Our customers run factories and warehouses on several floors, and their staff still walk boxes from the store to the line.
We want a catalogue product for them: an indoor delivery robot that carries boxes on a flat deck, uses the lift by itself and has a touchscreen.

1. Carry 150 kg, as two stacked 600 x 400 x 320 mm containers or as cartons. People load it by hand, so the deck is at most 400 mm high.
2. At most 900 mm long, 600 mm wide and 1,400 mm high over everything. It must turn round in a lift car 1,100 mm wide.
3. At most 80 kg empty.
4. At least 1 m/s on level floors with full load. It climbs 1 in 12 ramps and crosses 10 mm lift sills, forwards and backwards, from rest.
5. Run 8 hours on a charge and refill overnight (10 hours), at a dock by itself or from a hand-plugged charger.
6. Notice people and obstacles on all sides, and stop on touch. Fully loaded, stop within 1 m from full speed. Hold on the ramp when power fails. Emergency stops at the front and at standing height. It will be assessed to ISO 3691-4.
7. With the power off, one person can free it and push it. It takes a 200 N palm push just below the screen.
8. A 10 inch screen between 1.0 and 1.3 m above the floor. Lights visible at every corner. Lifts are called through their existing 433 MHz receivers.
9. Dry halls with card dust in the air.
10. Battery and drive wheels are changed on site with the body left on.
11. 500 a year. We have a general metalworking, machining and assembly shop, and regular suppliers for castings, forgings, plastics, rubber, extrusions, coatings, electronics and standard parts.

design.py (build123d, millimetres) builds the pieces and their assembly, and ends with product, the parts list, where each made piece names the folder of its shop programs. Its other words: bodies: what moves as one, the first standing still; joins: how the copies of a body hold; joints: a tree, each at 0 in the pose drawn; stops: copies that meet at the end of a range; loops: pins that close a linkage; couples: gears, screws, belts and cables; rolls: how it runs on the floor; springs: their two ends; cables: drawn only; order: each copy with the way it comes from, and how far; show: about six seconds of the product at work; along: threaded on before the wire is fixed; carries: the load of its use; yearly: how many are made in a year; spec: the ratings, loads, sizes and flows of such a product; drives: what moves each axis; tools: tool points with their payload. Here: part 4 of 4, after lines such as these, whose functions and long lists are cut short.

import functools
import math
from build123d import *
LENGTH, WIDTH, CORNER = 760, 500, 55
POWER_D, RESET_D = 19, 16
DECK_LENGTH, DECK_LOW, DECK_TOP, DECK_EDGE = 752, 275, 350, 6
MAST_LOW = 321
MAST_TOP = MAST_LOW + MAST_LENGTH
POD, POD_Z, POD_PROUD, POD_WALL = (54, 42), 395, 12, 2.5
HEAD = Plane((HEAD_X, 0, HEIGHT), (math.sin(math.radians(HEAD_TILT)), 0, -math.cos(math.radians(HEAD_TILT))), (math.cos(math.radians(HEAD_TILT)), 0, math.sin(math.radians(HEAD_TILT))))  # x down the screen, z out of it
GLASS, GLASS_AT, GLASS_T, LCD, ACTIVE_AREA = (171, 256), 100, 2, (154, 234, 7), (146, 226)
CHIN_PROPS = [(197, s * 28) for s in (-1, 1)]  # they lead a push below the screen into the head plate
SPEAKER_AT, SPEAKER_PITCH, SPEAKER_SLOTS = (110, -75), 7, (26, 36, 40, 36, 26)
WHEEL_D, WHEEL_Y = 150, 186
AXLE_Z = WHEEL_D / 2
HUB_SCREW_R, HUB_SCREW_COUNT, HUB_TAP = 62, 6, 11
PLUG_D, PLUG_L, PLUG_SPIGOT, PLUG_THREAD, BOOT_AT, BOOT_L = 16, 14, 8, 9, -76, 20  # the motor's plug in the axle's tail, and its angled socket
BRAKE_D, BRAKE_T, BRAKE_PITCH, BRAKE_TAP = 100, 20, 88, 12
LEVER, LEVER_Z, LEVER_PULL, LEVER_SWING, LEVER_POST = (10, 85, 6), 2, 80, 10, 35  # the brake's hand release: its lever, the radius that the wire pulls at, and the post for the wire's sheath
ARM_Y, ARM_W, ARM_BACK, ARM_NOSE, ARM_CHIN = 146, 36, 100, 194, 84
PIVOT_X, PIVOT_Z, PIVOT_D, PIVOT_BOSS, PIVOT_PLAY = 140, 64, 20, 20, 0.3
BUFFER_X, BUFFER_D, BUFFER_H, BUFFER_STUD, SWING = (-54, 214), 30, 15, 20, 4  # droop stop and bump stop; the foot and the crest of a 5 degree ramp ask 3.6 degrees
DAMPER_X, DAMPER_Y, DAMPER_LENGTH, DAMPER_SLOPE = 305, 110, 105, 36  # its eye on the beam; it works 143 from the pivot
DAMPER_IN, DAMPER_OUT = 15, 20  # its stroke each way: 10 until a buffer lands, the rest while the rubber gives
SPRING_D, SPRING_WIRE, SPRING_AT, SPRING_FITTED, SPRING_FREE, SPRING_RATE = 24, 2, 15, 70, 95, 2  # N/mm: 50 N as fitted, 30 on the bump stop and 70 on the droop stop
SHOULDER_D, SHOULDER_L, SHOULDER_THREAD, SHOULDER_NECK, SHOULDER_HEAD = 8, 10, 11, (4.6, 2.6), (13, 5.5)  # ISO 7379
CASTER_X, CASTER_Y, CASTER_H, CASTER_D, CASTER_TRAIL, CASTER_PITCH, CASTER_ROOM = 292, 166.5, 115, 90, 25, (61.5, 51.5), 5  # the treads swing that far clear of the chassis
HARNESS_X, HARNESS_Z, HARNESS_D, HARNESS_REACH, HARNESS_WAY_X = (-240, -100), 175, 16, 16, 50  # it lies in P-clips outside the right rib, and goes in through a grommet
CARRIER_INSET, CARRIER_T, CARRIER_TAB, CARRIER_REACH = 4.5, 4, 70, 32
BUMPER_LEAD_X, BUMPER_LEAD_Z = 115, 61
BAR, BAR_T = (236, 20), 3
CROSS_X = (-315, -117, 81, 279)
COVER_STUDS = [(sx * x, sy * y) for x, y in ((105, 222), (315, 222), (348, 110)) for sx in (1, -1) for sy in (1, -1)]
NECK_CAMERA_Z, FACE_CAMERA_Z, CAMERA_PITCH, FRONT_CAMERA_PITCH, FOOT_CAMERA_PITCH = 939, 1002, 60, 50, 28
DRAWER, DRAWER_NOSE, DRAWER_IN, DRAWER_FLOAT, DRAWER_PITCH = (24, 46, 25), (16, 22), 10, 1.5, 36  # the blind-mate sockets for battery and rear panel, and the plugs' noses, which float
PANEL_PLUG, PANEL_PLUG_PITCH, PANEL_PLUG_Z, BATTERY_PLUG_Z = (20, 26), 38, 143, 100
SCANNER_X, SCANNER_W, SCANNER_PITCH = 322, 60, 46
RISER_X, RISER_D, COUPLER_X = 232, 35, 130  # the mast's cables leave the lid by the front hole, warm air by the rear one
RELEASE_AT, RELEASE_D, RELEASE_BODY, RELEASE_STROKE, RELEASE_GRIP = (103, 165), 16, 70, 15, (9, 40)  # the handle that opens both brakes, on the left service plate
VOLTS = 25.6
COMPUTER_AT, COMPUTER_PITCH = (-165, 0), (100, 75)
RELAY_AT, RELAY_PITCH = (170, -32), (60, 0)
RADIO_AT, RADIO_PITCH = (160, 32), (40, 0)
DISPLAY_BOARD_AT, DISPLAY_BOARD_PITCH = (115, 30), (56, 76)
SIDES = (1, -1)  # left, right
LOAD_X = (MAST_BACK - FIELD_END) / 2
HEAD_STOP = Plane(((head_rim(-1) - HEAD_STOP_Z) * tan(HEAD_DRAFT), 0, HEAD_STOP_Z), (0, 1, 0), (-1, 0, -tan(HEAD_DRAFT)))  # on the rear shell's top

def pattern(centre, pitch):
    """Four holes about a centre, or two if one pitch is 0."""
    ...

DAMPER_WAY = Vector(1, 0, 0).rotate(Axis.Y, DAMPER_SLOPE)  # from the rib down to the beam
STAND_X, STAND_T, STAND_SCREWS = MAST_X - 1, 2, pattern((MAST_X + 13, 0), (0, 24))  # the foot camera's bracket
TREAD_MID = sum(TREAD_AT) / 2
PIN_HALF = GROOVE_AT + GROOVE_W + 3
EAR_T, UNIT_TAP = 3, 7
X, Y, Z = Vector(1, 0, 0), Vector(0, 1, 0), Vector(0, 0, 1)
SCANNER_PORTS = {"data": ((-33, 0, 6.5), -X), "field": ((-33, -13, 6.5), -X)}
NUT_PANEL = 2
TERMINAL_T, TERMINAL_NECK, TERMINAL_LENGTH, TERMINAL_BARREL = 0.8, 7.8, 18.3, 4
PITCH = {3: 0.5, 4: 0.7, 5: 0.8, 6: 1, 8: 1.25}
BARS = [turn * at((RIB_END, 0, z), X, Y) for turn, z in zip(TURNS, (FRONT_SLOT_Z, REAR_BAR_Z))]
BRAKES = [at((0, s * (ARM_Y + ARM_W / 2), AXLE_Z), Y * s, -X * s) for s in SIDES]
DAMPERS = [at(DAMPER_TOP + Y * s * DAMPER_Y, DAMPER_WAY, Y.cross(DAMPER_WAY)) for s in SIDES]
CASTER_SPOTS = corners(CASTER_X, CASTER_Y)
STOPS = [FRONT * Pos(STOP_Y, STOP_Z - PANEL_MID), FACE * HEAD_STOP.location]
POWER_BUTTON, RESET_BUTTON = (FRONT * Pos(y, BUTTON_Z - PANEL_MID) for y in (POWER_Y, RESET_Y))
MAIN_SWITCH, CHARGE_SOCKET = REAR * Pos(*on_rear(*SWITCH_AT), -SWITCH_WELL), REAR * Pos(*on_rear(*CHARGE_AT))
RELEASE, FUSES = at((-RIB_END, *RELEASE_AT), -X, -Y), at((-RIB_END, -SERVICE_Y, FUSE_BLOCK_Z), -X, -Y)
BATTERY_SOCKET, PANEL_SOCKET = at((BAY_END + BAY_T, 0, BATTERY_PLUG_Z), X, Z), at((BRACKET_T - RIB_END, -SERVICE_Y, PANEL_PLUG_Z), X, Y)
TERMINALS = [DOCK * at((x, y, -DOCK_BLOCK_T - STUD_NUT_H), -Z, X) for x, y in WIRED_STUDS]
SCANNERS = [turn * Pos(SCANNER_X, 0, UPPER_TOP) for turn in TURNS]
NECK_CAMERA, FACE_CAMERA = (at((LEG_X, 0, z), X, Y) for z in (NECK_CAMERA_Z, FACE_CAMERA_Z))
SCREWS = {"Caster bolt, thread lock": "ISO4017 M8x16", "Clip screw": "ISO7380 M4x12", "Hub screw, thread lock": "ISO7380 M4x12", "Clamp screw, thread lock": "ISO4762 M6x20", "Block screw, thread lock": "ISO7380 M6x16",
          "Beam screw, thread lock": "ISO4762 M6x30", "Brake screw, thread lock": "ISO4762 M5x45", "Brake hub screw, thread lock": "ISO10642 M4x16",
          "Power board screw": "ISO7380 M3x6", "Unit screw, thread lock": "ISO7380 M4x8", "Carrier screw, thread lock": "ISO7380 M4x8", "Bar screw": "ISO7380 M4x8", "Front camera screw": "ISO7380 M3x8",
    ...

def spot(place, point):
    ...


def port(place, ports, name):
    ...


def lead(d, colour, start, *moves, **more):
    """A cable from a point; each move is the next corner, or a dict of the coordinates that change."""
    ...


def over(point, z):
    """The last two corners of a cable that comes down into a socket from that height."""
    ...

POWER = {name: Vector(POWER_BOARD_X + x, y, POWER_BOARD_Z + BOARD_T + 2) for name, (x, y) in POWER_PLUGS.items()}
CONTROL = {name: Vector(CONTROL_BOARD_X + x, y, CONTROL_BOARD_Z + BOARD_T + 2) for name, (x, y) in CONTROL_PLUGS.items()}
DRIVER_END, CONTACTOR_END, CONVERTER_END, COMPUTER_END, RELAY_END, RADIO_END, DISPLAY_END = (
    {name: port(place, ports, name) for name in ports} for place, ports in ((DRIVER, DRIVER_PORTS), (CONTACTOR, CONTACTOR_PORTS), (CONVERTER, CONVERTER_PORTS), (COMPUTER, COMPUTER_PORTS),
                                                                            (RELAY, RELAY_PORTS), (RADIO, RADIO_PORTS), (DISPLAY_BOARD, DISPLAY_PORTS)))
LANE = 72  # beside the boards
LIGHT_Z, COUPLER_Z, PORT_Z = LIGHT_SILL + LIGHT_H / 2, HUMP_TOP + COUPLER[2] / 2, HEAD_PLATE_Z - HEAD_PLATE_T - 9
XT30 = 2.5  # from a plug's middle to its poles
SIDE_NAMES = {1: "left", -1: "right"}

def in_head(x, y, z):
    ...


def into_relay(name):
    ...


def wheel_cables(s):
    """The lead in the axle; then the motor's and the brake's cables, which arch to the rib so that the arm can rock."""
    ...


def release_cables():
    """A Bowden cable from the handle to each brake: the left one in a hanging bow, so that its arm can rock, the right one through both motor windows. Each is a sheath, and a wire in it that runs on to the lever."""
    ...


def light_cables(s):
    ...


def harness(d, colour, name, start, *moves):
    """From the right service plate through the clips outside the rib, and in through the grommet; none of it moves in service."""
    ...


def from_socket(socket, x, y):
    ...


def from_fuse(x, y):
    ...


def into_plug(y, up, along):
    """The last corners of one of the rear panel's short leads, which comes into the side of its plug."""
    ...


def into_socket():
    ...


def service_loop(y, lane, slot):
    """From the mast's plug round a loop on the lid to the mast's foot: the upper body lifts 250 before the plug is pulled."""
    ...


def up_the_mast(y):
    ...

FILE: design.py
# Rails
#   25.6 V, 40 A: battery (own management board and 50 A fuse) > battery socket > panel socket > main switch > panel socket > fuse block. The management board reports charge, current and temperature over CAN.
#     The rear panel unplugs itself as it is drawn off, and the three fuses behind it are then dead and in reach: drive 30 A, charge 15 A, electronics 10 A. The boards' own fuses reset themselves.
#   On and off: the power button turns on a transistor on the power board, ahead of the logic and 12 V branches; the controller holds it, and lets go once the computer is down. It charges while off.
#   Drive, 25.6 V, 30 A: fuse block > contactor > motor driver > both hub motors, 10 A each and 25 A for seconds at a crawl; each motor's cable also carries its Hall sensors and encoder.
#     Precharge, 0.5 A: safety relay > power board, whose timer passes it for 1.1 s through 48 ohm > contactor's output. The contactor closes 0.5 s into that time; in a stop the path is dead.
#   Logic, 25.6 V, 1.5 A: power board > controller board, which makes 5 V and 3.3 V and feeds the safety relay, the light strips, the power button and the lift radio.
#   Brakes: power board, 25.6 V and 1.7 A for 0.4 s to open them, then 12 V and 0.8 A to hold them open > safety relay, once the contactor has closed > power board > both brakes; a two-way 30 V clamp lets them close fast.
#     To push the robot, the handle in the rear panel is pulled and turned: it opens both brakes by wire, without power, and stays out. The levers' switches then keep the safety relay open.
#   12 V, 8 A: power board > converter > computer, whose ports feed both scanners, the two lower cameras and the display board; that feeds the screen, the neck's cameras and the loudspeaker.
#   Charge, 29.2 V, 8 A: dock strips or socket > panel socket > diodes on the power board > fuse block > battery. The controller measures the strips' voltage, and the socket's third contact tells it not to drive.
#   Stop: both stop buttons and both bumpers (two normally closed channels each), both scanners' field outputs, the brake levers' switches and the controller's enable line > safety relay > brakes and precharge at once,
#     then the driver's torque-off input and the contactor's coil. After a button, a bumper or a lever the relay re-arms only by the reset button, and only if the contactor's mirror contact (in the coil's cable) has closed.
#   There are no fans.
#   Battery, drive, fuse, precharge, dock and loudspeaker leads are single cores, red out and black back; every other cable is a sheath that holds both poles and its signals
CABLES = [
    *[lead(5, "red", spot(MAIN_SWITCH, (9, s * 4, -25)), dict(y=-40), *into_plug(-70, s * 4, 21)) for s in SIDES],
    lead(6, "grey", spot(CHARGE_SOCKET, (9, 0, -20)), dict(y=-69), *into_plug(-84, 9, 10)),
    *[lead(3, colour, spot(terminal, (TERMINAL_NECK + 4, 0, TERMINAL_BARREL / 2)), dict(y=y), *into_plug(y - 12, up, 8)) for terminal, colour, y, up in zip(TERMINALS, ("red", "black"), (-58, -70), (-2, -8))],
    lead(5, "red", from_socket(PANEL_SOCKET, -7, 8), dict(x=-290), dict(z=from_fuse(5, 2).Z, y=from_fuse(5, 2).Y), from_fuse(5, 2)),
    harness(5, "red", "battery", from_socket(PANEL_SOCKET, 7, 0), dict(y=-12), dict(z=BATTERY_PLUG_Z), from_socket(BATTERY_SOCKET, 0, 12)),
    harness(8, "grey", "inlets", from_socket(PANEL_SOCKET, 1, 12), dict(y=POWER["inlets"].Y), *over(POWER["inlets"], 120)),
    harness(5, "red", "drive", from_fuse(-2, 8), dict(y=-68), dict(y=-44, z=188), dict(x=200), *over(CONTACTOR_END["in"], 140)),
    harness(4, "red", "charge", from_fuse(-6, 0), dict(y=-84), *over(POWER["charge"] + X * XT30, HARNESS_Z + 2)),
    harness(4, "red", "supply", from_fuse(-6, -8), dict(y=-84), *over(POWER["supply"] - Y * XT30, HARNESS_Z - 2)),
    lead(4, "black", from_socket(BATTERY_SOCKET, -6, 19), dict(x=56), dict(y=-40), *over(POWER["supply"] + Y * XT30, 82)),
    lead(5, "black", from_socket(BATTERY_SOCKET, 0, 2), dict(x=170), *over(DRIVER_END["supply"] + Y * 2.5, BATTERY_PLUG_Z)),
    lead(5, "red", CONTACTOR_END["out"], dict(z=118), dict(x=295, y=-58), *over(DRIVER_END["supply"] - Y * 2.5, 118)),
    lead(2, "red", POWER["precharge"], dict(z=88), dict(x=150, y=-12), dict(x=270), dict(x=290, z=108), *over(CONTACTOR_END["out"] + Y * 4, 108)),
    lead(4, "green", from_socket(BATTERY_SOCKET, 0, -12), dict(x=64), dict(z=198), dict(x=90, y=-62), dict(z=252), *over(CONTROL["battery"], 252)),
    lead(3, "grey", POWER["pilot"], dict(z=172), dict(x=100, y=62), dict(z=258), *over(CONTROL["charger"], 258)),
    *release_cables(),
    *[run for s in SIDES for run in wheel_cables(s)],
    lead(5, "red", POWER["converter"], dict(z=105), *over(CONVERTER_END["in"], 105)),
    lead(4, "yellow", CONVERTER_END["out"], dict(z=112), dict(x=112, y=LANE - 8), dict(y=LANE, z=COMPUTER_END["supply"].Z), dict(x=COMPUTER_END["supply"].X), COMPUTER_END["supply"]),
    lead(4, "red", POWER["controller"], dict(z=160), dict(x=86, y=LANE - 8, z=195), dict(z=242), *over(CONTROL["supply"], 242)),
    lead(4, "orange", POWER["relay"], dict(z=135), dict(x=122, y=-62, z=190), dict(z=262), *over(RELAY_END["brakes"], 262)),
    lead(4, "yellow", DRIVER_END["torque off"], dict(z=165), dict(x=145, y=-62, z=185), dict(z=262), *over(RELAY_END["driver"], 262)),
    lead(3, "yellow", port(SCANNERS[0], SCANNER_PORTS, "field"), dict(x=268), dict(x=235, y=RELAY_END["front scanner"].Y), RELAY_END["front scanner"]),
    lead(3, "yellow", port(SCANNERS[1], SCANNER_PORTS, "field"), dict(x=-250), dict(z=269), *over(RELAY_END["rear scanner"], 269)),
    lead(4, "green", DRIVER_END["can"], dict(z=160), dict(x=78, y=-LANE), dict(z=243), *over(CONTROL["can"], 243)),
    lead(4, "blue", COMPUTER_END["controller"], *over(CONTROL["computer"], COMPUTER_END["controller"].Z)),
    lead(3, "grey", RADIO_END["controller"], dict(x=105), dict(x=90, z=245), *over(CONTROL["radio"], 245)),
    lead(4, "yellow", RELAY_END["controller"], dict(x=105), dict(x=85, y=CONTROL["relay"].Y, z=245), *over(CONTROL["relay"], 245)),
    lead(4, "yellow", CONTACTOR_END["coil"], dict(y=-80), dict(x=RELAY_END["coil"].X, z=95), dict(z=RELAY_END["coil"].Z), RELAY_END["coil"]),
    lead(5, "blue", port(SCANNERS[0], SCANNER_PORTS, "data"), dict(x=262), dict(x=200, y=86), dict(x=COMPUTER_END["front scanner"].X, z=COMPUTER_END["front scanner"].Z), COMPUTER_END["front scanner"]),
    lead(5, "blue", port(SCANNERS[1], SCANNER_PORTS, "data"), COMPUTER_END["rear scanner"]),
    lead(4, "blue", spot(BARS[0], (36, 0, BAR_T + 16)), dict(y=56), dict(y=LANE + 6, z=160), dict(x=125), dict(z=230), dict(x=-80), dict(x=COMPUTER_END["front camera"].X, z=COMPUTER_END["front camera"].Z), COMPUTER_END["front camera"]),
    lead(4, "blue", COMPUTER_END["foot camera"], dict(y=-LANE - 10), dict(x=150, z=252), (RISER_X, -8.5, 252), *into_socket()),
    lead(7, "black", COMPUTER_END["head"], dict(y=LANE + 12), dict(x=160, z=250), (RISER_X, 6, 250), *into_socket()),
    lead(4, "yellow", RELAY_END["head stop"], dict(x=RISER_X), dict(y=-3, z=258), *into_socket()),
    lead(4, "blue", *service_loop(8, -62, -18), dict(z=MAST_LOW + 18), (STAND_X + 11.5, -40, POD_Z - 35), dict(z=POD_Z), dict(y=-24)),
    lead(7, "black", *service_loop(-5, -50, 7), *up_the_mast(7), in_head(178, DISPLAY_BOARD_AT[1] - 14, PORT_Z), DISPLAY_END["base"]),
    lead(4, "yellow", *service_loop(2, -57, -8), *up_the_mast(-8), in_head(170, -26, -32), in_head(75, -26, -32), spot(STOPS[1], (0, 0, -52)), spot(STOPS[1], (0, 0, -34))),
    lead(4, "yellow", spot(STOPS[0], (0, 0, -34)), dict(x=302), dict(y=40), dict(y=-LANE - 4, z=185), *into_relay("front stop")),
    *[lead(3, "yellow", (s * BUMPER_LEAD_X, CARRIER_INSET - WIDTH / 2, BUMPER_LEAD_Z), dict(y=-215), dict(z=z), dict(y=-118), dict(x=RELAY_END[name].X), *into_relay(name)) for s, z, name in ((1, 150, "front bumper"), (-1, 164, "rear bumper"))],
    *[lead(4, "grey", spot(button, (0, 0, -33)), dict(x=325), dict(x=300, y=y, z=202), dict(x=x), dict(z=z), *over(end, z))
      for button, end, x, y, z in ((POWER_BUTTON, CONTROL["power button"], 102, -69, 262), (RESET_BUTTON, RELAY_END["reset"], 158.5, -62, 264))],
    *[run for s in SIDES for run in light_cables(s)],
    lead(2, "grey", DISPLAY_END["screen"], in_head(65, DISPLAY_BOARD_AT[1] + 20, PORT_Z), in_head(65, DISPLAY_BOARD_AT[1] + 20, -GLASS_T - LCD[2])),
    *[lead(1.5, colour, in_head(SPEAKER_AT[0] + s, DISPLAY_BOARD_AT[1] - 48, PORT_Z), in_head(SPEAKER_AT[0] + s, -35, PORT_Z), in_head(SPEAKER_AT[0] + 3 * s, -48, -29), in_head(SPEAKER_AT[0] + 3 * s, SPEAKER_AT[1] + 14.5, -29)) for s, colour in zip(SIDES, ("red", "black"))],
    lead(3, "blue", spot(FACE_CAMERA, (37, 0, 5)), dict(y=56), in_head(195, 56, PORT_Z), DISPLAY_END["face camera"]),
    lead(3, "blue", spot(NECK_CAMERA, (47, 0, 9.5)), dict(y=62), in_head(250, 68, -30), in_head(195, 68, PORT_Z), DISPLAY_END["neck camera"]),
]


# ---------------------------------------------------------------- product

def made(name, material, finish, **more):
    return {name: {"folder": name.lower().replace(" ", "_"), "material": material, "finish": finish, **more}}


def bought(name, what, material=None, finish=None, grams=None, **more):
    return {name: {key: value for key, value in dict(bought=what, material=material, finish=finish, grams=grams, **more).items() if value is not None}}


def thread(male, d, z0, z1, spots=((0, 0),), pitch=None):
    return [{"male": male, "d": d, "pitch": pitch or PITCH[d], "from": [x, y, z0], "to": [x, y, z1]} for x, y in spots]


def tapped(d, pitch):
    return thread(False, d, 0, UNIT_TAP, pattern((0, 0), pitch))


def panel_unit(name, what, d, length, flats_grams, finish, grams):
    return {**bought(name, what, "stainless steel 304", finish, grams, threads=thread(True, d, 0, -length, pitch=1)),
            **bought(f"{name} nut", what, "brass", "nickel", flats_grams, threads=thread(False, d, -NUT_PANEL, -NUT_PANEL - 3, pitch=1))}


def each(name, count, group=0):
    """The copies of a piece: the first so many, or a later group of as many."""
    return [f"{name}-{group * count + k + 1}" for k in range(count)]


def put(names, way=None, travel=0, **more):
    return {"put": [names] if isinstance(names, str) else names, **({"from": [round(v, 4) for v in way], "travel": travel} if way is not None else {}), **more}


def group(name, *steps):
    return {"group": name, "steps": list(steps)}


MOTOR = "frameless outer-rotor hub motor 116 x 36, 24 V, 160 W, 10 N m rated, 25 N m peak, 25 A, Hall sensors"
ENCODER = "magnetic encoder ring and reader 50, bore 42, 5600 steps"
CASTER = "swivel castor, top plate 77 x 67, 90 x 25 crowned polyurethane, 100 kg"
BRAKE = "flat spring-applied brake 12 N m, 100 x 20, for a square hub, 20 W at 24 V to open and 5 W at 12 V held open, with hand release lever and its switch"
DAMPER = f"coil-over oil damper, {DAMPER_LENGTH + DAMPER_OUT} between eyes, stroke {DAMPER_IN + DAMPER_OUT}, 1.5 N s/mm, spring {SPRING_D} x {SPRING_WIRE}, free length {SPRING_FREE}, {SPRING_RATE} N/mm"
CONTROL_CABLE = "turn-to-lock T-handle pull control M16 with two Bowden cables, stroke 15, 300 N"
DRAWER_PLUG = "blind-mate drawer {}, 2 contacts of 50 A and 6 of 10 A"
BUFFER = "rubber stop buffer 30 x 15, one stud M8 x 20, 55 Shore A, 1000 N"
STOP = "emergency stop button 16 mm, 30 mm head, twist release, 2 NC"
TERMINAL = "crimp ring terminal M4, blue, 1.5-2.5 mm2"
SCREEN = "10.1 inch open-frame capacitive touchscreen 1280 x 800, 5 V 4 W"
STEEL, STRONG_STEEL, ALUMINIUM, SHEET = "mild steel S235", "structural steel S355", "aluminium 6061-T6", "aluminium 5052-H32"
BLACK, ANODISED, WHITE, WINDOW = "black paint", "#1b1c1e anodised", "#f0f1f3 plastic", "#14161a plastic"

PIECES = [
    *[made(name, STEEL, BLACK) for name in ("Bottom plate", "Battery floor", "Side rib", "Left caster bracket", "Right caster bracket", "Left service plate", "Right service plate", "Floor gusset", "Damper boss", "Panel lug", "Bumper carrier", "Deck cross tube", "Ballast plate")],
    *[made(name, STEEL, "zinc steel") for name in ("Cross bar", "Camera bracket", "Head spine")],
    *[made(name, STRONG_STEEL, BLACK) for name in ("Mast foot", "Deck rail")], *[made(name, STRONG_STEEL, "zinc steel") for name in ("Axle clamp", "Brake hub", "Mast cap", "Head plate")],
    made("Axle", "steel C45", "blackened steel"), made("Pivot pin", "hardened shaft steel", "steel"),
    made("Hub shell", ALUMINIUM, ANODISED), made("Hub cover", ALUMINIUM, ANODISED), made("Hub cap", ALUMINIUM, "aluminium"), made("Tyre", "rubber NR", "black rubber"),
    *[made(name, ALUMINIUM, "aluminium") for name in ("Swing arm", "Caster beam", "Pivot block")], made("Post", ALUMINIUM, ANODISED),
    made("Upper plate", SHEET, "aluminium"), made("Deck plate", SHEET, BLACK), made("Deck mat", "rubber EPDM", "#26272a plastic"),
    made("Deck cover", "ABS", "#17181a plastic"), made("Base lid", "ABS", "#17181a plastic"),
    *[made(name, "PC-ABS", WHITE) for name in ("Skirt", "Front panel", "Rear panel", "Head front shell", "Head rear shell", "Camera pod bezel")],
    made("Mast", "aluminium 6063-T6", "#f0f1f3 paint"), made("Light guide", "acrylic", "#c8f2e8 plastic"),
    *[made(name, "acrylic", WINDOW) for name in ("Front window", "Neck window", "Camera pod window")],
    made("Contact block", "acetal (POM)", "black plastic"), made("Contact strip", "brass C260", "nickel"),
    made("Power board", "FR4", "green plastic"), made("Controller board", "FR4", "green plastic"),
    bought("Hub motor stator", MOTOR, "electrical steel and copper", "copper", 1600), bought("Hub motor magnet ring", MOTOR, "steel and neodymium", "nickel", 510),
    bought("Encoder ring", ENCODER, "steel", "blackened steel", 22), bought("Encoder reader", ENCODER, "pa6", "green plastic", 3),
    bought("Bearing inner ring", "BEARING 6003"), bought("Bearing outer ring", "BEARING 6003"),
    bought("Wave spring", "wave spring washer 17 x 24 x 0.25, for 17 mm shaft, 30 N", "spring steel", "blackened steel", 0.45, flexible=True),
    bought("Brake body", BRAKE, "steel and copper", "zinc steel", 700, threads=thread(False, 5, 0, BRAKE_TAP, pattern((0, 0), (BRAKE_PITCH, 0)))), bought("Brake disc", BRAKE, "steel and friction lining", "dark grey plastic", 50),
    bought("Brake lever", BRAKE, "zinc steel", "zinc steel", 16),
    bought("Brake release body", CONTROL_CABLE, "zinc steel", "zinc steel", 70, threads=thread(True, RELEASE_D, 0, -15, pitch=1)), bought("Brake release handle", CONTROL_CABLE, "steel", "red plastic", 25),
    bought("Brake release nut", CONTROL_CABLE, "brass", "nickel", 2.4, threads=thread(False, RELEASE_D, -NUT_PANEL, -NUT_PANEL - 3, pitch=1)),
    bought("Damper body", DAMPER, "aluminium", ANODISED, 45), bought("Damper rod", DAMPER, "steel", "chrome", 35), bought("Damper spring", DAMPER, "spring steel", "zinc steel", 18),
    bought("Shoulder screw, thread lock", "shoulder screw 8 x 10, M6, ISO 7379, 12.9", "alloy steel 12.9", "blackened steel", 11.1, threads=thread(True, 6, -SHOULDER_NECK[1], -SHOULDER_THREAD)),
    *[bought(f"{name} socket", DRAWER_PLUG.format("socket, touch-proof"), "pa6", "black plastic", 40, threads=tapped(4, (0, DRAWER_PITCH))) for name in ("Battery", "Panel")],
    bought("Panel plug", DRAWER_PLUG.format("plug, floating"), "pa6", "black plastic", 35), bought("Fuse block", "panel fuse block for 3 mini blade fuses, common feed, 32 V 60 A", "pa6", "black plastic", 25),
    *[bought(f"{name} fuse", f"mini blade fuse {amps} A, 32 V", "pa6", f"{colour} plastic", 0.6) for name, amps, colour in (("Drive", 30, "green"), ("Charge", 15, "blue"), ("Electronics", 10, "red"))],
    bought("Motor plug", "sealed motor plug M16, 3 contacts of 25 A and 9 for signals", "brass", "nickel", 14, threads=thread(True, PLUG_D, -PLUG_L, PLUG_THREAD - PLUG_L, pitch=1)),
    bought("Motor socket", "angled motor socket with coupling nut M16, 3 contacts of 25 A and 9 for signals", "pa6", "black plastic", 16, threads=thread(False, PLUG_D, -PLUG_L, PLUG_THREAD - PLUG_L, pitch=1)),
    bought("Lead potting", "silicone potting compound", "silicone", "grey plastic", 3),
    bought("Shaft seal", "rotary shaft seal 17 x 30 x 7, type A, nbr", "rubber", "black rubber", 7.4), bought("Stator key", "parallel key DIN6885 A 4 x 4 x 10, steel C45", "steel", "steel", 1.1),
    bought("Caster plate", CASTER, "zinc steel", "zinc steel", 153), bought("Caster fork", CASTER, "zinc steel", "zinc steel", 225), bought("Caster wheel", CASTER, "rubber", "dark grey plastic", 135),
    bought("Pivot bush", "flanged composite bush 20 x 23 x 16.5, flange 30", "steel, bronze and ptfe", "tin", 15), bought("Pivot shim", "shim ring 20 x 28 x 1, steel, DIN 988", "steel", "steel", 2.4),
    bought("Circlip", "shaft circlip DIN 471 20 x 1.2, groove 19 x 1.3", "spring steel", "blackened steel", 1.3, flexible=True),
    bought("Buffer stud", BUFFER, "zinc steel", "zinc steel", 18, threads=thread(True, 8, 0, BUFFER_STUD)), bought("Buffer rubber", BUFFER, "rubber", "black rubber", 11),
    *[bought(f"{name} nut", "ISO10511 M4") for name in ("Cover", "Contact", "Terminal", "Clip")], bought("Stud nut", "ISO4032 M4"),
    *[bought(name, size) for name, size in SCREWS.items()], *[bought(f"{name} insert", "INSERT M3x6") for name in ("Panel", "Head", "Dock", "Plug")],
    bought("Clinch nut", "CLINCH M4"), bought("Clinch standoff", "STANDOFF M3x10"), bought("Cover stud", "STUD M4x15"), bought("Contact stud", "STUD M4x20"),
    bought("Terminal stud", "STUD M4x25"), bought("Rib nut", "CLINCH M5"), bought("Weld nut", "hexagon weld nut DIN 929 M8", "mild steel", BLACK, 6, threads=thread(False, 8, 6.5, -0.9)),
    *[bought(f"{name} washer", "large washer ISO7093 M4, 12 x 1, zinc steel", "mild steel", "zinc steel", 0.77) for name in ("Lid", "Cover")],
    bought("Ring terminal", TERMINAL, "copper, tinned", "tin", 0.74), bought("Terminal sleeve", TERMINAL, "pvc", "blue plastic", 0.09),
    bought("Cable clip", "nylon P-clip 6 mm, 10 wide, M4, black", "pa6", "black plastic", 0.65, flexible=True),
    bought("Harness clip", "nylon P-clip 16 mm, 12 wide, M5, black", "pa6", "black plastic", 1.4, flexible=True), bought("Release clip", "nylon P-clip 5 mm, 12 wide, M5, black", "pa6", "black plastic", 0.7, flexible=True),
    *[bought(f"{name} edge trim", "U-profile edge protector for 3 mm sheet, cut to length", "rubber EPDM", "black rubber", 4) for name in ("Rib", "Plate")],
    *[bought(name, "push-in rubber grommet for a 35 mm hole, 35 x 28, 3 mm panel", "rubber", "black rubber", 5.7) for name in ("Grommet", "Harness grommet")],
    bought("Service plug", "rubber blanking plug for a 16 mm hole, 4 mm panel", "rubber", "black rubber", 1.5),
    bought("Battery pad", "self-adhesive EPDM foam tape 20 x 6, cut to length", "foam", "black rubber", 0.6),
    *[bought(f"Mast {half}", "latching inline connector for power and data, 24 contacts, 3 A each", "pa6", "black plastic", 10) for half in ("socket", "plug")],
    bought("Rack nut", "blind rivet nut M8, flat head, sheet 3-5.5, steel", "zinc steel", "zinc steel", 7.3, threads=thread(False, 8, -11, -19), set=True),
    bought("Tube nut", "blind rivet nut M5, reduced head, sheet 0.5-3, steel", "zinc steel", "zinc steel", 1.64, threads=thread(False, 5, -4, -9.5), set=True),
    bought("Board standoff", "male-female hexagon standoff M3 x 8 + 6, 5.5 across flats, brass", "brass", "brass", 1.7, threads=thread(True, 3, 0, -6) + thread(False, 3, 8, 2)),
    bought("Panel standoff", "male-female hexagon standoff M3 x 30 + 6, 5.5 across flats, brass", "brass", "brass", 6.5, threads=thread(True, 3, 0, -6) + thread(False, 3, 30, 24)),
    bought("Lid standoff", "male-female hexagon standoff M4 x 10 + 8, 7 across flats, brass", "brass", "brass", 3.5, threads=thread(True, 4, 0, -8) + thread(False, 4, 10, 2)),
    bought("Bumper", "pressure-sensitive safety edge 10 x 25, self-adhesive, two normally closed channels, trips at 50 N", "rubber EPDM", "black rubber", 230),
    bought("Light strip", "self-adhesive RGB LED strip 8 mm, 24 V 2 W", "silicone", "#7fe8d0 plastic", 5, flexible=True),
    bought("Battery", "lithium iron phosphate battery pack 25.6 V 50 Ah with 50 A fuse, protection board with thermistor, fuel gauge and CAN, floating blind-mate drawer plug", "steel", "#27427a paint", 11000),
    bought("Motor driver", "two-channel servo driver for hub motors, 24 V, 15 A rated and 30 A peak a channel, CAN, torque-off input", "aluminium", "#303236 paint", 430),
    bought("Contactor", "DC contactor 50 A with mirror contact, coil 24 V 3 W with suppressor", "pa6", "black plastic", 190),
    bought("Converter", "DC-DC converter 24 V to 12 V, 8 A", "aluminium", "aluminium", 160),
    bought("Computer", "fanless navigation computer 12 V 20 W with network switch, Wi-Fi and 4G", "aluminium", "#45484e paint", 850, threads=tapped(4, COMPUTER_PITCH)),
    bought("Safety relay", "configurable two-channel safety relay 24 V 2 W, monitored reset, contactor feedback, direct and timed outputs 4 A", "pa6", "yellow plastic", 150, threads=tapped(4, RELAY_PITCH)),
    bought("Lift radio", "433 MHz radio modem 5 V 1 W with stub aerial", "abs", "grey plastic", 60, threads=tapped(4, RADIO_PITCH)),
    bought("Laser scanner", "laser scanner (lidar) 905 nm, 270 degrees, 25 m, field outputs, 12 V 3 W", "pc", WINDOW, 170, threads=tapped(3, (SCANNER_PITCH, SCANNER_PITCH))),
    bought("Front depth camera", "structured-light depth camera, USB 5 V 2 W", "aluminium", WINDOW, 55, threads=tapped(3, (FRONT_CAMERA_PITCH, 0))),
    bought("Foot depth camera", "time-of-flight depth camera, USB 5 V 2 W", "aluminium", WINDOW, 45, threads=tapped(3, (FOOT_CAMERA_PITCH, 0))),
    bought("Neck depth camera", "stereo depth camera 79 x 63 degrees, USB 5 V 2 W", "aluminium", WINDOW, 70, threads=tapped(3, (CAMERA_PITCH, 0))),
    bought("Face camera", "colour camera module 1080p, USB 5 V 1 W", "abs", WINDOW, 15, threads=tapped(3, (CAMERA_PITCH, 0))),
    bought("Display board", "display computer module 12 V 5 W with USB hub and audio amplifier, on its heat sink", "aluminium", "#303236 paint", 110),
    bought("Touchscreen", SCREEN, "aluminium", "#0c0d10 paint", 270), bought("Touchscreen panel", SCREEN, "glass", "#566070 plastic", 165),
    bought("Loudspeaker", "voice loudspeaker 50 mm, 4 ohm, 3 W", "zinc steel", "zinc steel", 30),
    bought("Stop button body", STOP, "pa6", "black plastic", 5, threads=thread(True, 16, -0.5, -9.5, pitch=1)), bought("Stop button head", STOP, "pa6", "#9c1f1a plastic", 6),
    bought("Stop button nut", STOP, "pa6", "grey plastic", 1.5, threads=thread(False, 16, -NUT_PANEL, -NUT_PANEL - 3.9, pitch=1)), bought("Stop button contacts", STOP, "pa6", "grey plastic", 5),
    panel_unit("Power button", "panel push button 19 mm, momentary, flush, 5 A, lit 24 V", POWER_D, 15, 4, "#cfe2f5 plastic", 25),
    panel_unit("Reset button", "panel push button 16 mm, momentary, flush, 3 A, lit 24 V", RESET_D, 15, 2.4, "#d8504a plastic", 17),
    panel_unit("Main switch", "rotary battery switch 22 mm, 48 V 50 A", 22, 12, 6, "red plastic", 45),
    panel_unit("Charge socket", "charge socket with front flange, 20 mm hole, 3 female contacts, 48 V 10 A", 20, 10, 2.4, "nickel", 20),
    bought("Lower carton", "corrugated carton 530 x 420 x 355", "card", "#9a6c44 paint", 1000, prop=True), bought("Upper carton", "corrugated carton 460 x 410 x 315", "card", "#a5754a paint", 800, prop=True),
]

BODIES, JOINTS, JOINS, ORDER, ENDS, DRIVES, LOOPS, SPRINGS, COUPLES = {"frame": ["Bottom plate-1"]}, [], [], [], [], [], [], [], []

# Ribs and brackets get their nuts; the chassis is then MIG welded in a jig, drilled for the panels, and powder coated as one.
ORDER += [put("Bottom plate-1"), put("Battery floor-1", Z, 70)]
JOINS += [["Battery floor-1", "Bottom plate-1", "weld"]]
for k, s in enumerate(SIDES):
    side, nuts = SIDE_NAMES[s], each("Weld nut", 4, k)
    rib, gusset, stub, lug = (f"{name}-{k + 1}" for name in ("Side rib", "Floor gusset", "Damper boss", "Panel lug"))
    bracket, plate = (f"{side.capitalize()} {name}-1" for name in ("caster bracket", "service plate"))
    JOINS += [[rib, "Bottom plate-1", "weld"], *[[part, rib, "weld"] for part in ("Battery floor-1", lug, stub, plate)], *[[part, other, "weld"] for part in (bracket, gusset) for other in (rib, "Bottom plate-1")], *[[part, bracket, "weld"] for part in (*nuts, plate)]]
    ORDER += [group(f"{side} rib", put(rib), put(each("Rib nut", 6)[k::2], -Z, 10)), put(f"@{side} rib", Z, 70), put([gusset, stub, lug], Y * s, 160),
              group(f"{side} bracket", put(bracket), put(nuts, Z, 10)), put(f"@{side} bracket", Y * s, 160), put(plate, -X, 40)]

# The harness comes with both sockets and the fuse block on it; the fuses' blades are a push fit in its spring contacts.
FUSE_NAMES = [f"{name} fuse-1" for name in ("Drive", "Charge", "Electronics")]
ORDER += [put(each("Battery pad", 2), -X, 20), put("Battery socket-1", X, 15), put(each("Battery socket screw", 2), -X, 10), put("Panel socket-1", X, 15), put(each("Panel socket screw", 2), -X, 10),
          put("Fuse block-1", -X, 35), put(each("Fuse block screw", 2), -X, 10), put(FUSE_NAMES, -X, 10),
          put("Harness grommet-1", -Y, 10), put(each("Harness clip", 2), -Y, 25), put(each("Harness screw", 2), -Y, 10)]

BODIES |= {"brake release": ["Brake release handle-1"]}
JOINTS += [{"name": "brake release", "type": "slide", "on": "frame", "moves": "brake release", "at": list(RELEASE.position), "axis": [-1, 0, 0], "range": [0, RELEASE_STROKE], "holds_by": ["Brake release handle-1", "Brake release body-1"]}]
for k, s in enumerate(SIDES):
    rib = f"Side rib-{k + 1}"
    JOINS += [[f"Rib edge trim-{k + 1}", rib, "snap"], *[[nut, rib, "press"] for nut in each("Rib nut", 6)[k::2]]]  # the trim is pushed on, and grips by its own spring
    ORDER += [put(f"Rib edge trim-{k + 1}", Y * s, 10), put(f"Cable clip-{k + 1}", Y * s, 15), put(f"Clip screw-{k + 1}", Y * s, 15), put(f"Clip nut-{k + 1}", -Y * s, 10)]

# The blocks line up on the pin, and are pushed out against the arms' bushes before their screws are tightened.
ORDER += [*[put(f"Pivot block-{k + 1}", path=[[0, 0, 2], [0, 150 * s, 0]]) for k, s in enumerate(SIDES)], put(each("Block screw, thread lock", 8), -Z, 18), put("Pivot pin-1", Y, 2 * PIN_HALF)]

for k, s in enumerate(SIDES):
    side, out = SIDE_NAMES[s], Y * s
    one = {name: f"{name}-{k + 1}" for piece in PIECES for name in piece}
    inners, outers, bushes, studs, rubbers, clamp_screws, brake_screws = (each(name, 2, k) for name in ("Bearing inner ring", "Bearing outer ring", "Pivot bush", "Buffer stud", "Buffer rubber", "Clamp screw, thread lock", "Brake screw, thread lock"))
    beam_screws, caster_bolts, square_screws = (each(f"{name}, thread lock", 4, k) for name in ("Beam screw", "Caster bolt", "Brake hub screw"))
    hub_screws = each("Hub screw, thread lock", HUB_SCREW_COUNT, k)
    BODIES |= {f"{side} arm": [one[name] for name in ("Swing arm", "Caster beam", "Caster plate", "Axle", "Lead potting", "Motor plug", "Motor socket", "Stator key", "Hub motor stator", "Encoder reader", "Wave spring", "Axle clamp", "Brake body")]
               + inners + bushes + studs + rubbers + clamp_screws + brake_screws + beam_screws + caster_bolts + each("Shoulder screw, thread lock", 2, k)[1:],
               f"{side} wheel": [one[name] for name in ("Hub shell", "Tyre", "Hub cover", "Hub cap", "Hub motor magnet ring", "Encoder ring", "Shaft seal", "Brake hub", "Brake disc")] + outers + hub_screws + square_screws}
    JOINTS += [{"name": f"{side} suspension", "type": "hinge", "on": "frame", "moves": f"{side} arm", "at": [PIVOT_X, s * ARM_Y, PIVOT_Z], "axis": [0, 1, 0], "range": [-SWING, SWING]},  # up over a sill or a crest, down into a dip
               {"name": f"{side} wheel", "type": "hinge", "on": f"{side} arm", "moves": f"{side} wheel", "at": [0, s * (WHEEL_Y + TREAD_MID), AXLE_Z], "axis": [0, 1, 0]}]
    BODIES |= {f"{side} damper": [one["Damper body"], one["Damper spring"]], f"{side} damper rod": [one["Damper rod"]], f"{side} brake lever": [one["Brake lever"]]}
    top, foot, *seats = (list(spot(DAMPERS[k], (0, 0, z))) for z in (0, DAMPER_LENGTH, SPRING_AT, SPRING_AT + SPRING_FITTED))
    JOINTS += [{"name": f"{side} damper eye", "type": "hinge", "on": "frame", "moves": f"{side} damper", "at": top, "axis": [0, 1, 0]},
               {"name": f"{side} damper stroke", "type": "slide", "on": f"{side} damper", "moves": f"{side} damper rod", "at": foot, "axis": list(DAMPER_WAY), "range": [-DAMPER_IN, DAMPER_OUT]},
               {"name": f"{side} brake lever", "type": "hinge", "on": f"{side} arm", "moves": f"{side} brake lever", "at": list(BRAKES[k].position), "axis": list(-out), "range": [0, LEVER_SWING]}]
    LOOPS += [{"between": [f"{side} damper rod", f"{side} arm"], "at": foot, "axis": [0, 1, 0]}]
    SPRINGS += [{"copy": one["Damper spring"], "from": [f"{side} damper", seats[0]], "to": [f"{side} damper rod", seats[1]]}]
    COUPLES += [{"follows": f"{side} brake lever", "drive": "brake release", "ratio": LEVER_SWING / RELEASE_STROKE, "cable": True}]
    ENDS += [{"joint": f"{side} suspension", "at": end * SWING, "between": [rubber, seat]} for end, rubber, seat in zip((-1, 1), rubbers, ("Bottom plate-1", one["Floor gusset"]))]
    DRIVES += [{"joint": f"{side} wheel", "by": [one["Hub motor stator"], one["Hub motor magnet ring"]], "rated": 10, "peak": 25, "speed": 917, "brake": True}]
    JOINS += [[one["Tyre"], one["Hub shell"], "overmould"], [one["Hub motor magnet ring"], one["Hub shell"], "glue"], [one["Hub cap"], one["Hub shell"], "press"], [one["Shaft seal"], one["Hub cover"], "press"],
              [one["Encoder ring"], one["Hub cover"], "glue"], [one["Encoder reader"], one["Hub motor stator"], "glue"], [one["Hub motor stator"], one["Axle"], "press"], [one["Lead potting"], one["Axle"], "glue"], [one["Motor plug"], one["Axle"], "glue"],
              [outers[0], one["Hub cover"], "press"], [outers[1], one["Hub shell"], "press"], [inners[0], one["Axle"], "press"], *[[bush, one["Swing arm"], "press"] for bush in bushes]]
    ORDER += [group(f"{side} shell", put(one["Hub shell"]), put(one["Tyre"], in_place="poured"), put([inners[1], outers[1]], -out, 55), put(one["Hub motor magnet ring"], -out, 50), put(one["Hub cap"], out, 10)),
              group(f"{side} cover", put(one["Hub cover"]), put(one["Shaft seal"], -out, 10), put([inners[0], outers[0]], out, 15), put(one["Encoder ring"], out, 10), put(one["Brake hub"], -out, 10), put(square_screws, -out, 18)),
              group(f"{side} motor", put(one["Axle"]), put(one["Stator key"], -Z, 10), put(one["Hub motor stator"], -out, 115), put(one["Encoder reader"], -out, 20), put(one["Motor plug"], -out, 10), put(one["Lead potting"], in_place="poured"),
                    put(one["Wave spring"], out, 15), put(f"@{side} shell", out, 60), put(f"@{side} cover", -out, 100), put(hub_screws, -out, 15)),
              group(f"{side} rocker", put(one["Swing arm"]), put(bushes[0], -Y, 18), put(bushes[1], Y, 18), put(one["Caster beam"], Z, 10), put(beam_screws, Z, 32),
                    *[put(list(buffer), -Z, 22) for buffer in zip(studs, rubbers)], put([one["Brake body"], one["Brake disc"], one["Brake lever"]], out, 10), put(brake_screws, -out, 52)),
              put(f"@{side} rocker", out, 125), put(one["Pivot shim"], out, 10), put(one["Circlip"], out, 8),
              put(f"@{side} motor", out, 135), put(one["Axle clamp"], -Z, 35), put(clamp_screws, -Z, 50), put(one["Motor socket"], path=[[0, -10 * s, 0], [0, 0, 100], [0, 170 * s, 0]])]

for k, (x, y) in enumerate(CASTER_SPOTS):
    side, (plate, fork, wheel) = SIDE_NAMES[SIDES[k % 2]], (f"Caster {part}-{k + 1}" for part in ("plate", "fork", "wheel"))
    name, carrier = (f"front {side} caster", f"{side} arm") if x > 0 else (f"rear {side} caster", "frame")
    BODIES |= {f"{name} fork": [fork], f"{name} wheel": [wheel]}
    JOINTS += [{"name": f"{name} swivel", "type": "hinge", "on": carrier, "moves": f"{name} fork", "at": [x, y, CASTER_H], "axis": [0, 0, 1]},
               {"name": f"{name} wheel", "type": "hinge", "on": f"{name} fork", "moves": f"{name} wheel", "at": [x - CASTER_TRAIL, y, CASTER_D / 2], "axis": [0, 1, 0]}]
    ORDER += [put([plate, fork, wheel], -Z, CASTER_H)]
BOLTS = each("Caster bolt, thread lock", 16)
ORDER += [put(BOLTS[2::4] + BOLTS[3::4], -Z, CASTER_H), *[put(BOLTS[k::4], path=[[0, 0, -18], [0, -8 * s, 0], [0, 0, -100]]) for k, s in enumerate(SIDES)]]  # the trailing ones pass beside the axle's nuts

NORMAL, STOP_WAYS = HEAD.z_dir, [X, HEAD.from_local_coords(HEAD_STOP.z_dir) - HEAD.origin]
for k, (name, way) in enumerate(zip(("front", "head"), STOP_WAYS)):
    BODIES |= {f"{name} stop": [f"Stop button head-{k + 1}"]}
    JOINTS += [{"name": f"{name} stop", "type": "slide", "on": "frame", "moves": f"{name} stop", "at": list(STOPS[k].position), "axis": list(-way), "range": [0, 4], "holds_by": [f"Stop button head-{k + 1}", f"Stop button body-{k + 1}"]}]


def fit_stop(k):
    return [put([f"Stop button body-{k + 1}", f"Stop button head-{k + 1}"], STOP_WAYS[k], 30), put(f"Stop button nut-{k + 1}", -STOP_WAYS[k], 10), put(f"Stop button contacts-{k + 1}", -STOP_WAYS[k], 10)]


def fit_damper(k, s):
    """It is offered up from the side and swung down behind the beam's tab; the lower screw goes in through the rib."""
    upper, lower = each("Shoulder screw, thread lock", 2, k)
    return [put([f"Damper {part}-{k + 1}" for part in ("body", "rod", "spring")], Y * s, 140, turn={"at": list(DAMPERS[k].position), "axis": [0, 1, 0], "angle": -15}),
            put(upper, Y * s, 25), put(lower, path=[[0, -42 * s, 0], [0, 0, 110]])]


def fit_panel_unit(name, way):
    return [put(f"{name}-1", way, 36), put(f"{name} nut-1", -way, 36)]


JOINS += [*[[f"Bumper-{k}", f"Bumper carrier-{k}", "glue"] for k in (1, 2)], ["Front window-1", "Front panel-1", "glue"], *[[f"Camera pod {part}-1", "Mast-1", "glue"] for part in ("window", "bezel")], ["Deck mat-1", "Deck plate-1", "glue"],
          *[[f"Light {part}-{k}", f"Skirt-{(k + 1) // 2}", "glue"] for part in ("guide", "strip") for k in (1, 2, 3, 4)],
          ["Touchscreen-1", "Head front shell-1", "glue"], ["Neck window-1", "Head front shell-1", "glue"], ["Loudspeaker-1", "Head rear shell-1", "glue"],
          *[[part, host, "press"] for name, count, host in (("Panel insert", 4, "Front panel-1"), ("Head insert", 6, "Head front shell-1"), ("Dock insert", 2, "Rear panel-1"), ("Plug insert", 2, "Rear panel-1"), ("Clinch nut", 8, "Upper plate-1"),
                                                            ("Clinch standoff", 4, "Upper plate-1"), ("Cover stud", len(COVER_STUDS), "Deck plate-1")) for part in each(name, count)],
          *[[nut, "Deck plate-1", "crimp"] for nut in each("Rack nut", 4)], *[[f"{name} stud-{k}", f"Contact strip-{k}", "press"] for k in (1, 2) for name in ("Contact", "Terminal")],
          *[[trim, "Upper plate-1", "snap"] for trim in each("Plate edge trim", 2)], ["Grommet-1", "Base lid-1", "snap"], *[[plug, "Deck plate-1", "snap"] for plug in each("Service plug", 4)],
          *[[pad, "Battery floor-1", "glue"] for pad in each("Battery pad", 2)], ["Harness grommet-1", "Side rib-2", "snap"], *[[fuse, "Fuse block-1", "press"] for fuse in FUSE_NAMES], ["Mast socket-1", "Base lid-1", "glue"],
          *[[nut, f"Deck cross tube-{k + 1}", "crimp"] for k in range(len(CROSS_X)) for nut in each("Tube nut", 2, k)],
          *[[tube, rail, "weld"] for tube in [*each("Deck cross tube", 4), "Ballast plate-1"] for rail in each("Deck rail", 2)], ["Head spine-1", "Mast cap-1", "weld"], ["Head plate-1", "Head spine-1", "weld"],
          ["Battery-1", "Battery floor-1", "rests"], ["Lower carton-1", "Deck mat-1", "rests"], ["Upper carton-1", "Lower carton-1", "rests"]]

ORDER += [
    put(each("Board standoff", 4), Z, 10), put("Power board-1", Z, 170), put(each("Power board screw", 4), Z, 10),
    put(["Motor driver-1", "Contactor-1", "Converter-1"], Z, 170), put(each("Unit screw, thread lock", 8), Z, 10),
    *[step for k, s in enumerate(SIDES) for step in (group(f"bumper {k + 1}", put(f"Bumper carrier-{k + 1}"), put(f"Bumper-{k + 1}", Z, 40)), put(f"@bumper {k + 1}", Z, 180))], put(each("Carrier screw, thread lock", 8), Z, 10),
    put(["Brake release body-1", "Brake release handle-1"], -X, RELEASE_BODY + 10), put("Brake release nut-1", X, RELEASE_BODY), put("Release clip-1", Y, 15), put("Harness screw-3", Y, 10),
    group("camera bar", put("Cross bar-1"), put("Front depth camera-1", X, 10), put(each("Front camera screw", 2), -X, 10)), put("@camera bar", X, 45), put(each("Bar screw", 2), X, 10),
    group("front panel", put("Front panel-1"), put(each("Panel insert", 4), -X, 15), put(each("Panel standoff", 4), -X, 16), put("Front window-1", -X, 45), *fit_panel_unit("Power button", X), *fit_panel_unit("Reset button", X), *fit_stop(0)),
    put("@front panel", X, 60), put(each("Front panel screw", 4), -X, 12),
    *[step for k, s in enumerate(SIDES) for step in fit_damper(k, s)],
    group("upper plate", put("Upper plate-1"), put(each("Clinch nut", 8) + each("Clinch standoff", 4), -Z, 12), put(each("Plate edge trim", 2), Z, 10),
          put(["Computer-1", "Safety relay-1", "Lift radio-1", "Controller board-1", *each("Laser scanner", 2)], Z, 20),
          put(each("Computer screw", 8) + each("Scanner screw", 8), -Z, 10), put(each("Controller screw", 4), Z, 10)),
    put("@upper plate", Z, 40), put(each("Upper plate screw, thread lock", 6), Z, 10), put(each("Post", 4), Z, 20), put(each("Lower post screw, thread lock", 4), -Z, 22),
    *[step for k in (0, 1) for step in (group(f"skirt {k + 1}", put(f"Skirt-{k + 1}"), put(each("Light strip", 2, k), Z, 15), put(each("Light guide", 2, k), Z, 15)), put(f"@skirt {k + 1}", Z, 180))],
    put(each("Lid standoff", 8), Z, 10), put("Base lid-1", Z, 75), put(each("Lid washer", 8), Z, 10), put(each("Lid screw", 8), Z, 12), put("Grommet-1", Z, 10),
    put(["Mast socket-1", "Mast plug-1"], Z, 20),  # the plug hangs on the mast's harness, and is mated just before the upper body is set down
    group("mast", put("Mast foot-1"), put("Camera bracket-1", Z, 10), put(each("Bracket screw", 2), Z, 10), put("Foot depth camera-1", X, 25), put(each("Foot camera screw", 2), -X, 10),
          put("Mast-1", Z, 100), put(each("Mast screw, thread lock", 4), -Z, 27)),
    group("deck", put("Deck plate-1"), put(each("Cover stud", len(COVER_STUDS)), Z, 17), put(each("Rack nut", 4), Z, 22), put("Deck mat-1", Z, 10), put("Deck cover-1", -Z, 25),
          put(each("Cover washer", len(COVER_STUDS)), -Z, 10), put(each("Cover nut", len(COVER_STUDS)), -Z, 10)),
    group("head frame", put("Mast cap-1"), put("Head spine-1", Z, 10), put("Head plate-1", X, 20)),
    group("face", put("Head front shell-1"), put(each("Head insert", 6), -NORMAL, 10), put("Neck window-1", -NORMAL, 20), put(["Touchscreen-1", "Touchscreen panel-1"], NORMAL, 15)),
    group("head back", put("Head rear shell-1"), put("Loudspeaker-1", NORMAL, 40), *fit_stop(1)),
    group("upper body", put(each("Deck rail", 2)), put(each("Deck cross tube", 4) + ["Ballast plate-1"], Z, 10), put(each("Tube nut", 8), Z, 12), put("@mast", Z, 40), put(each("Foot bolt, thread lock", 4), -Z, 45),
          put("@deck", Z, MAST_TOP - DECK_LOW + 10), put(each("Deck screw", 8), Z, 18), put("Camera pod window-1", X, 15), put("Camera pod bezel-1", X, 15), put("@head frame", Z, 20), put(each("Cap screw, thread lock", 4), Z, 22),
          put(["Neck depth camera-1", "Face camera-1"], X, 20), put(each("Neck camera screw", 4), -X, 10), put("Display board-1", -NORMAL, 20), put(each("Display board screw", 4), -NORMAL, 18),
          put("@face", X, 60), put("@head back", -X, 80), put(each("Head screw", 4), -NORMAL, 40), put(each("Neck screw", 2), -NORMAL, 50)),
    put("@upper body", Z, 30), put(each("Upper post screw, thread lock", 4), Z, 90), put(each("Service plug", 4), Z, 12),
    put("Battery-1", -X, 385), put("Cross bar-2", -X, 45), put(each("Bar screw", 2, 1), -X, 10),
    *[group(f"strip {k + 1}", put(f"Contact strip-{k + 1}"), put([f"Contact stud-{k + 1}", f"Terminal stud-{k + 1}"], -X, 27)) for k in (0, 1)],
    group("contacts", put("Contact block-1"), put("@strip 1", -X, 25), put("@strip 2", -X, 25), put(each("Contact nut", 2) + each("Stud nut", 2), X, 15),
          *[put([f"Ring terminal-{k}", f"Terminal sleeve-{k}"], X, 12) for k in (1, 2)], put(each("Terminal nut", 2), X, 10)),
    group("rear panel", put("Rear panel-1"), put(each("Dock insert", 2) + each("Plug insert", 2), X, 10), put("@contacts", X, 45), put(each("Contact block screw", 2), X, 12), *fit_panel_unit("Main switch", -X), *fit_panel_unit("Charge socket", -X),
          put("Panel plug-1", X, 35), put(each("Panel plug screw", 2), X, 10)),
    put("@rear panel", -X, 60), put(each("Rear panel screw", 4), -X, 50),
    put("Lower carton-1", Z, 30), put("Upper carton-1", Z, 30),
]

PAYLOAD = 150
SWIVELS = [joint["name"] for joint in JOINTS if joint["name"].endswith("swivel")]

SHOW = [{"light": True, "seconds": 0.4}, {"move": {"roll": 700}, "seconds": 1.8}, {"move": {"roll": 1000}, "seconds": 1.4},
        {"move": {"roll": 900, **dict.fromkeys(SWIVELS, 180)}, "seconds": 0.8}, {"move": {"roll": 0}, "seconds": 2}]

product = {
    "name": "Indoor delivery robot",
    "yearly": 500,
    "pieces": {name: entry for piece in PIECES for name, entry in piece.items()},
    "bodies": BODIES, "joins": JOINS, "joints": JOINTS, "stops": ENDS, "loops": LOOPS, "springs": SPRINGS, "couples": COUPLES, "drives": DRIVES, "cables": CABLES, "order": ORDER,
    "rolls": {"along": [1, 0, 0], "wheels": [["left wheel", "Tyre-1"], ["right wheel", "Tyre-2"], *[[joint["name"], BODIES[joint["moves"]][0]] for joint in JOINTS if joint["name"].endswith("caster wheel")]]},
    "tools": [{"on": "Deck mat-1", "at": [LOAD_X, 0, DECK_TOP], "payload_kg": PAYLOAD}],
    "carries": [{"on": ["Deck mat-1"], "newtons": 9.81 * PAYLOAD}],
    "show": SHOW,
    "spec": {"size": [LENGTH + 33, WIDTH + 11, None], "grams": 77000, "volts": VOLTS, "watts": 124, "run_hours": 8,
             "loads": [{"on": "Head front shell-1", "newtons": 200, "way": [-1, 0, 0], "at": list(in_head(CHIN_PROPS[0][0], 0, 0))}]},  # with its brakes released, it is pushed with a palm just below the screen
}
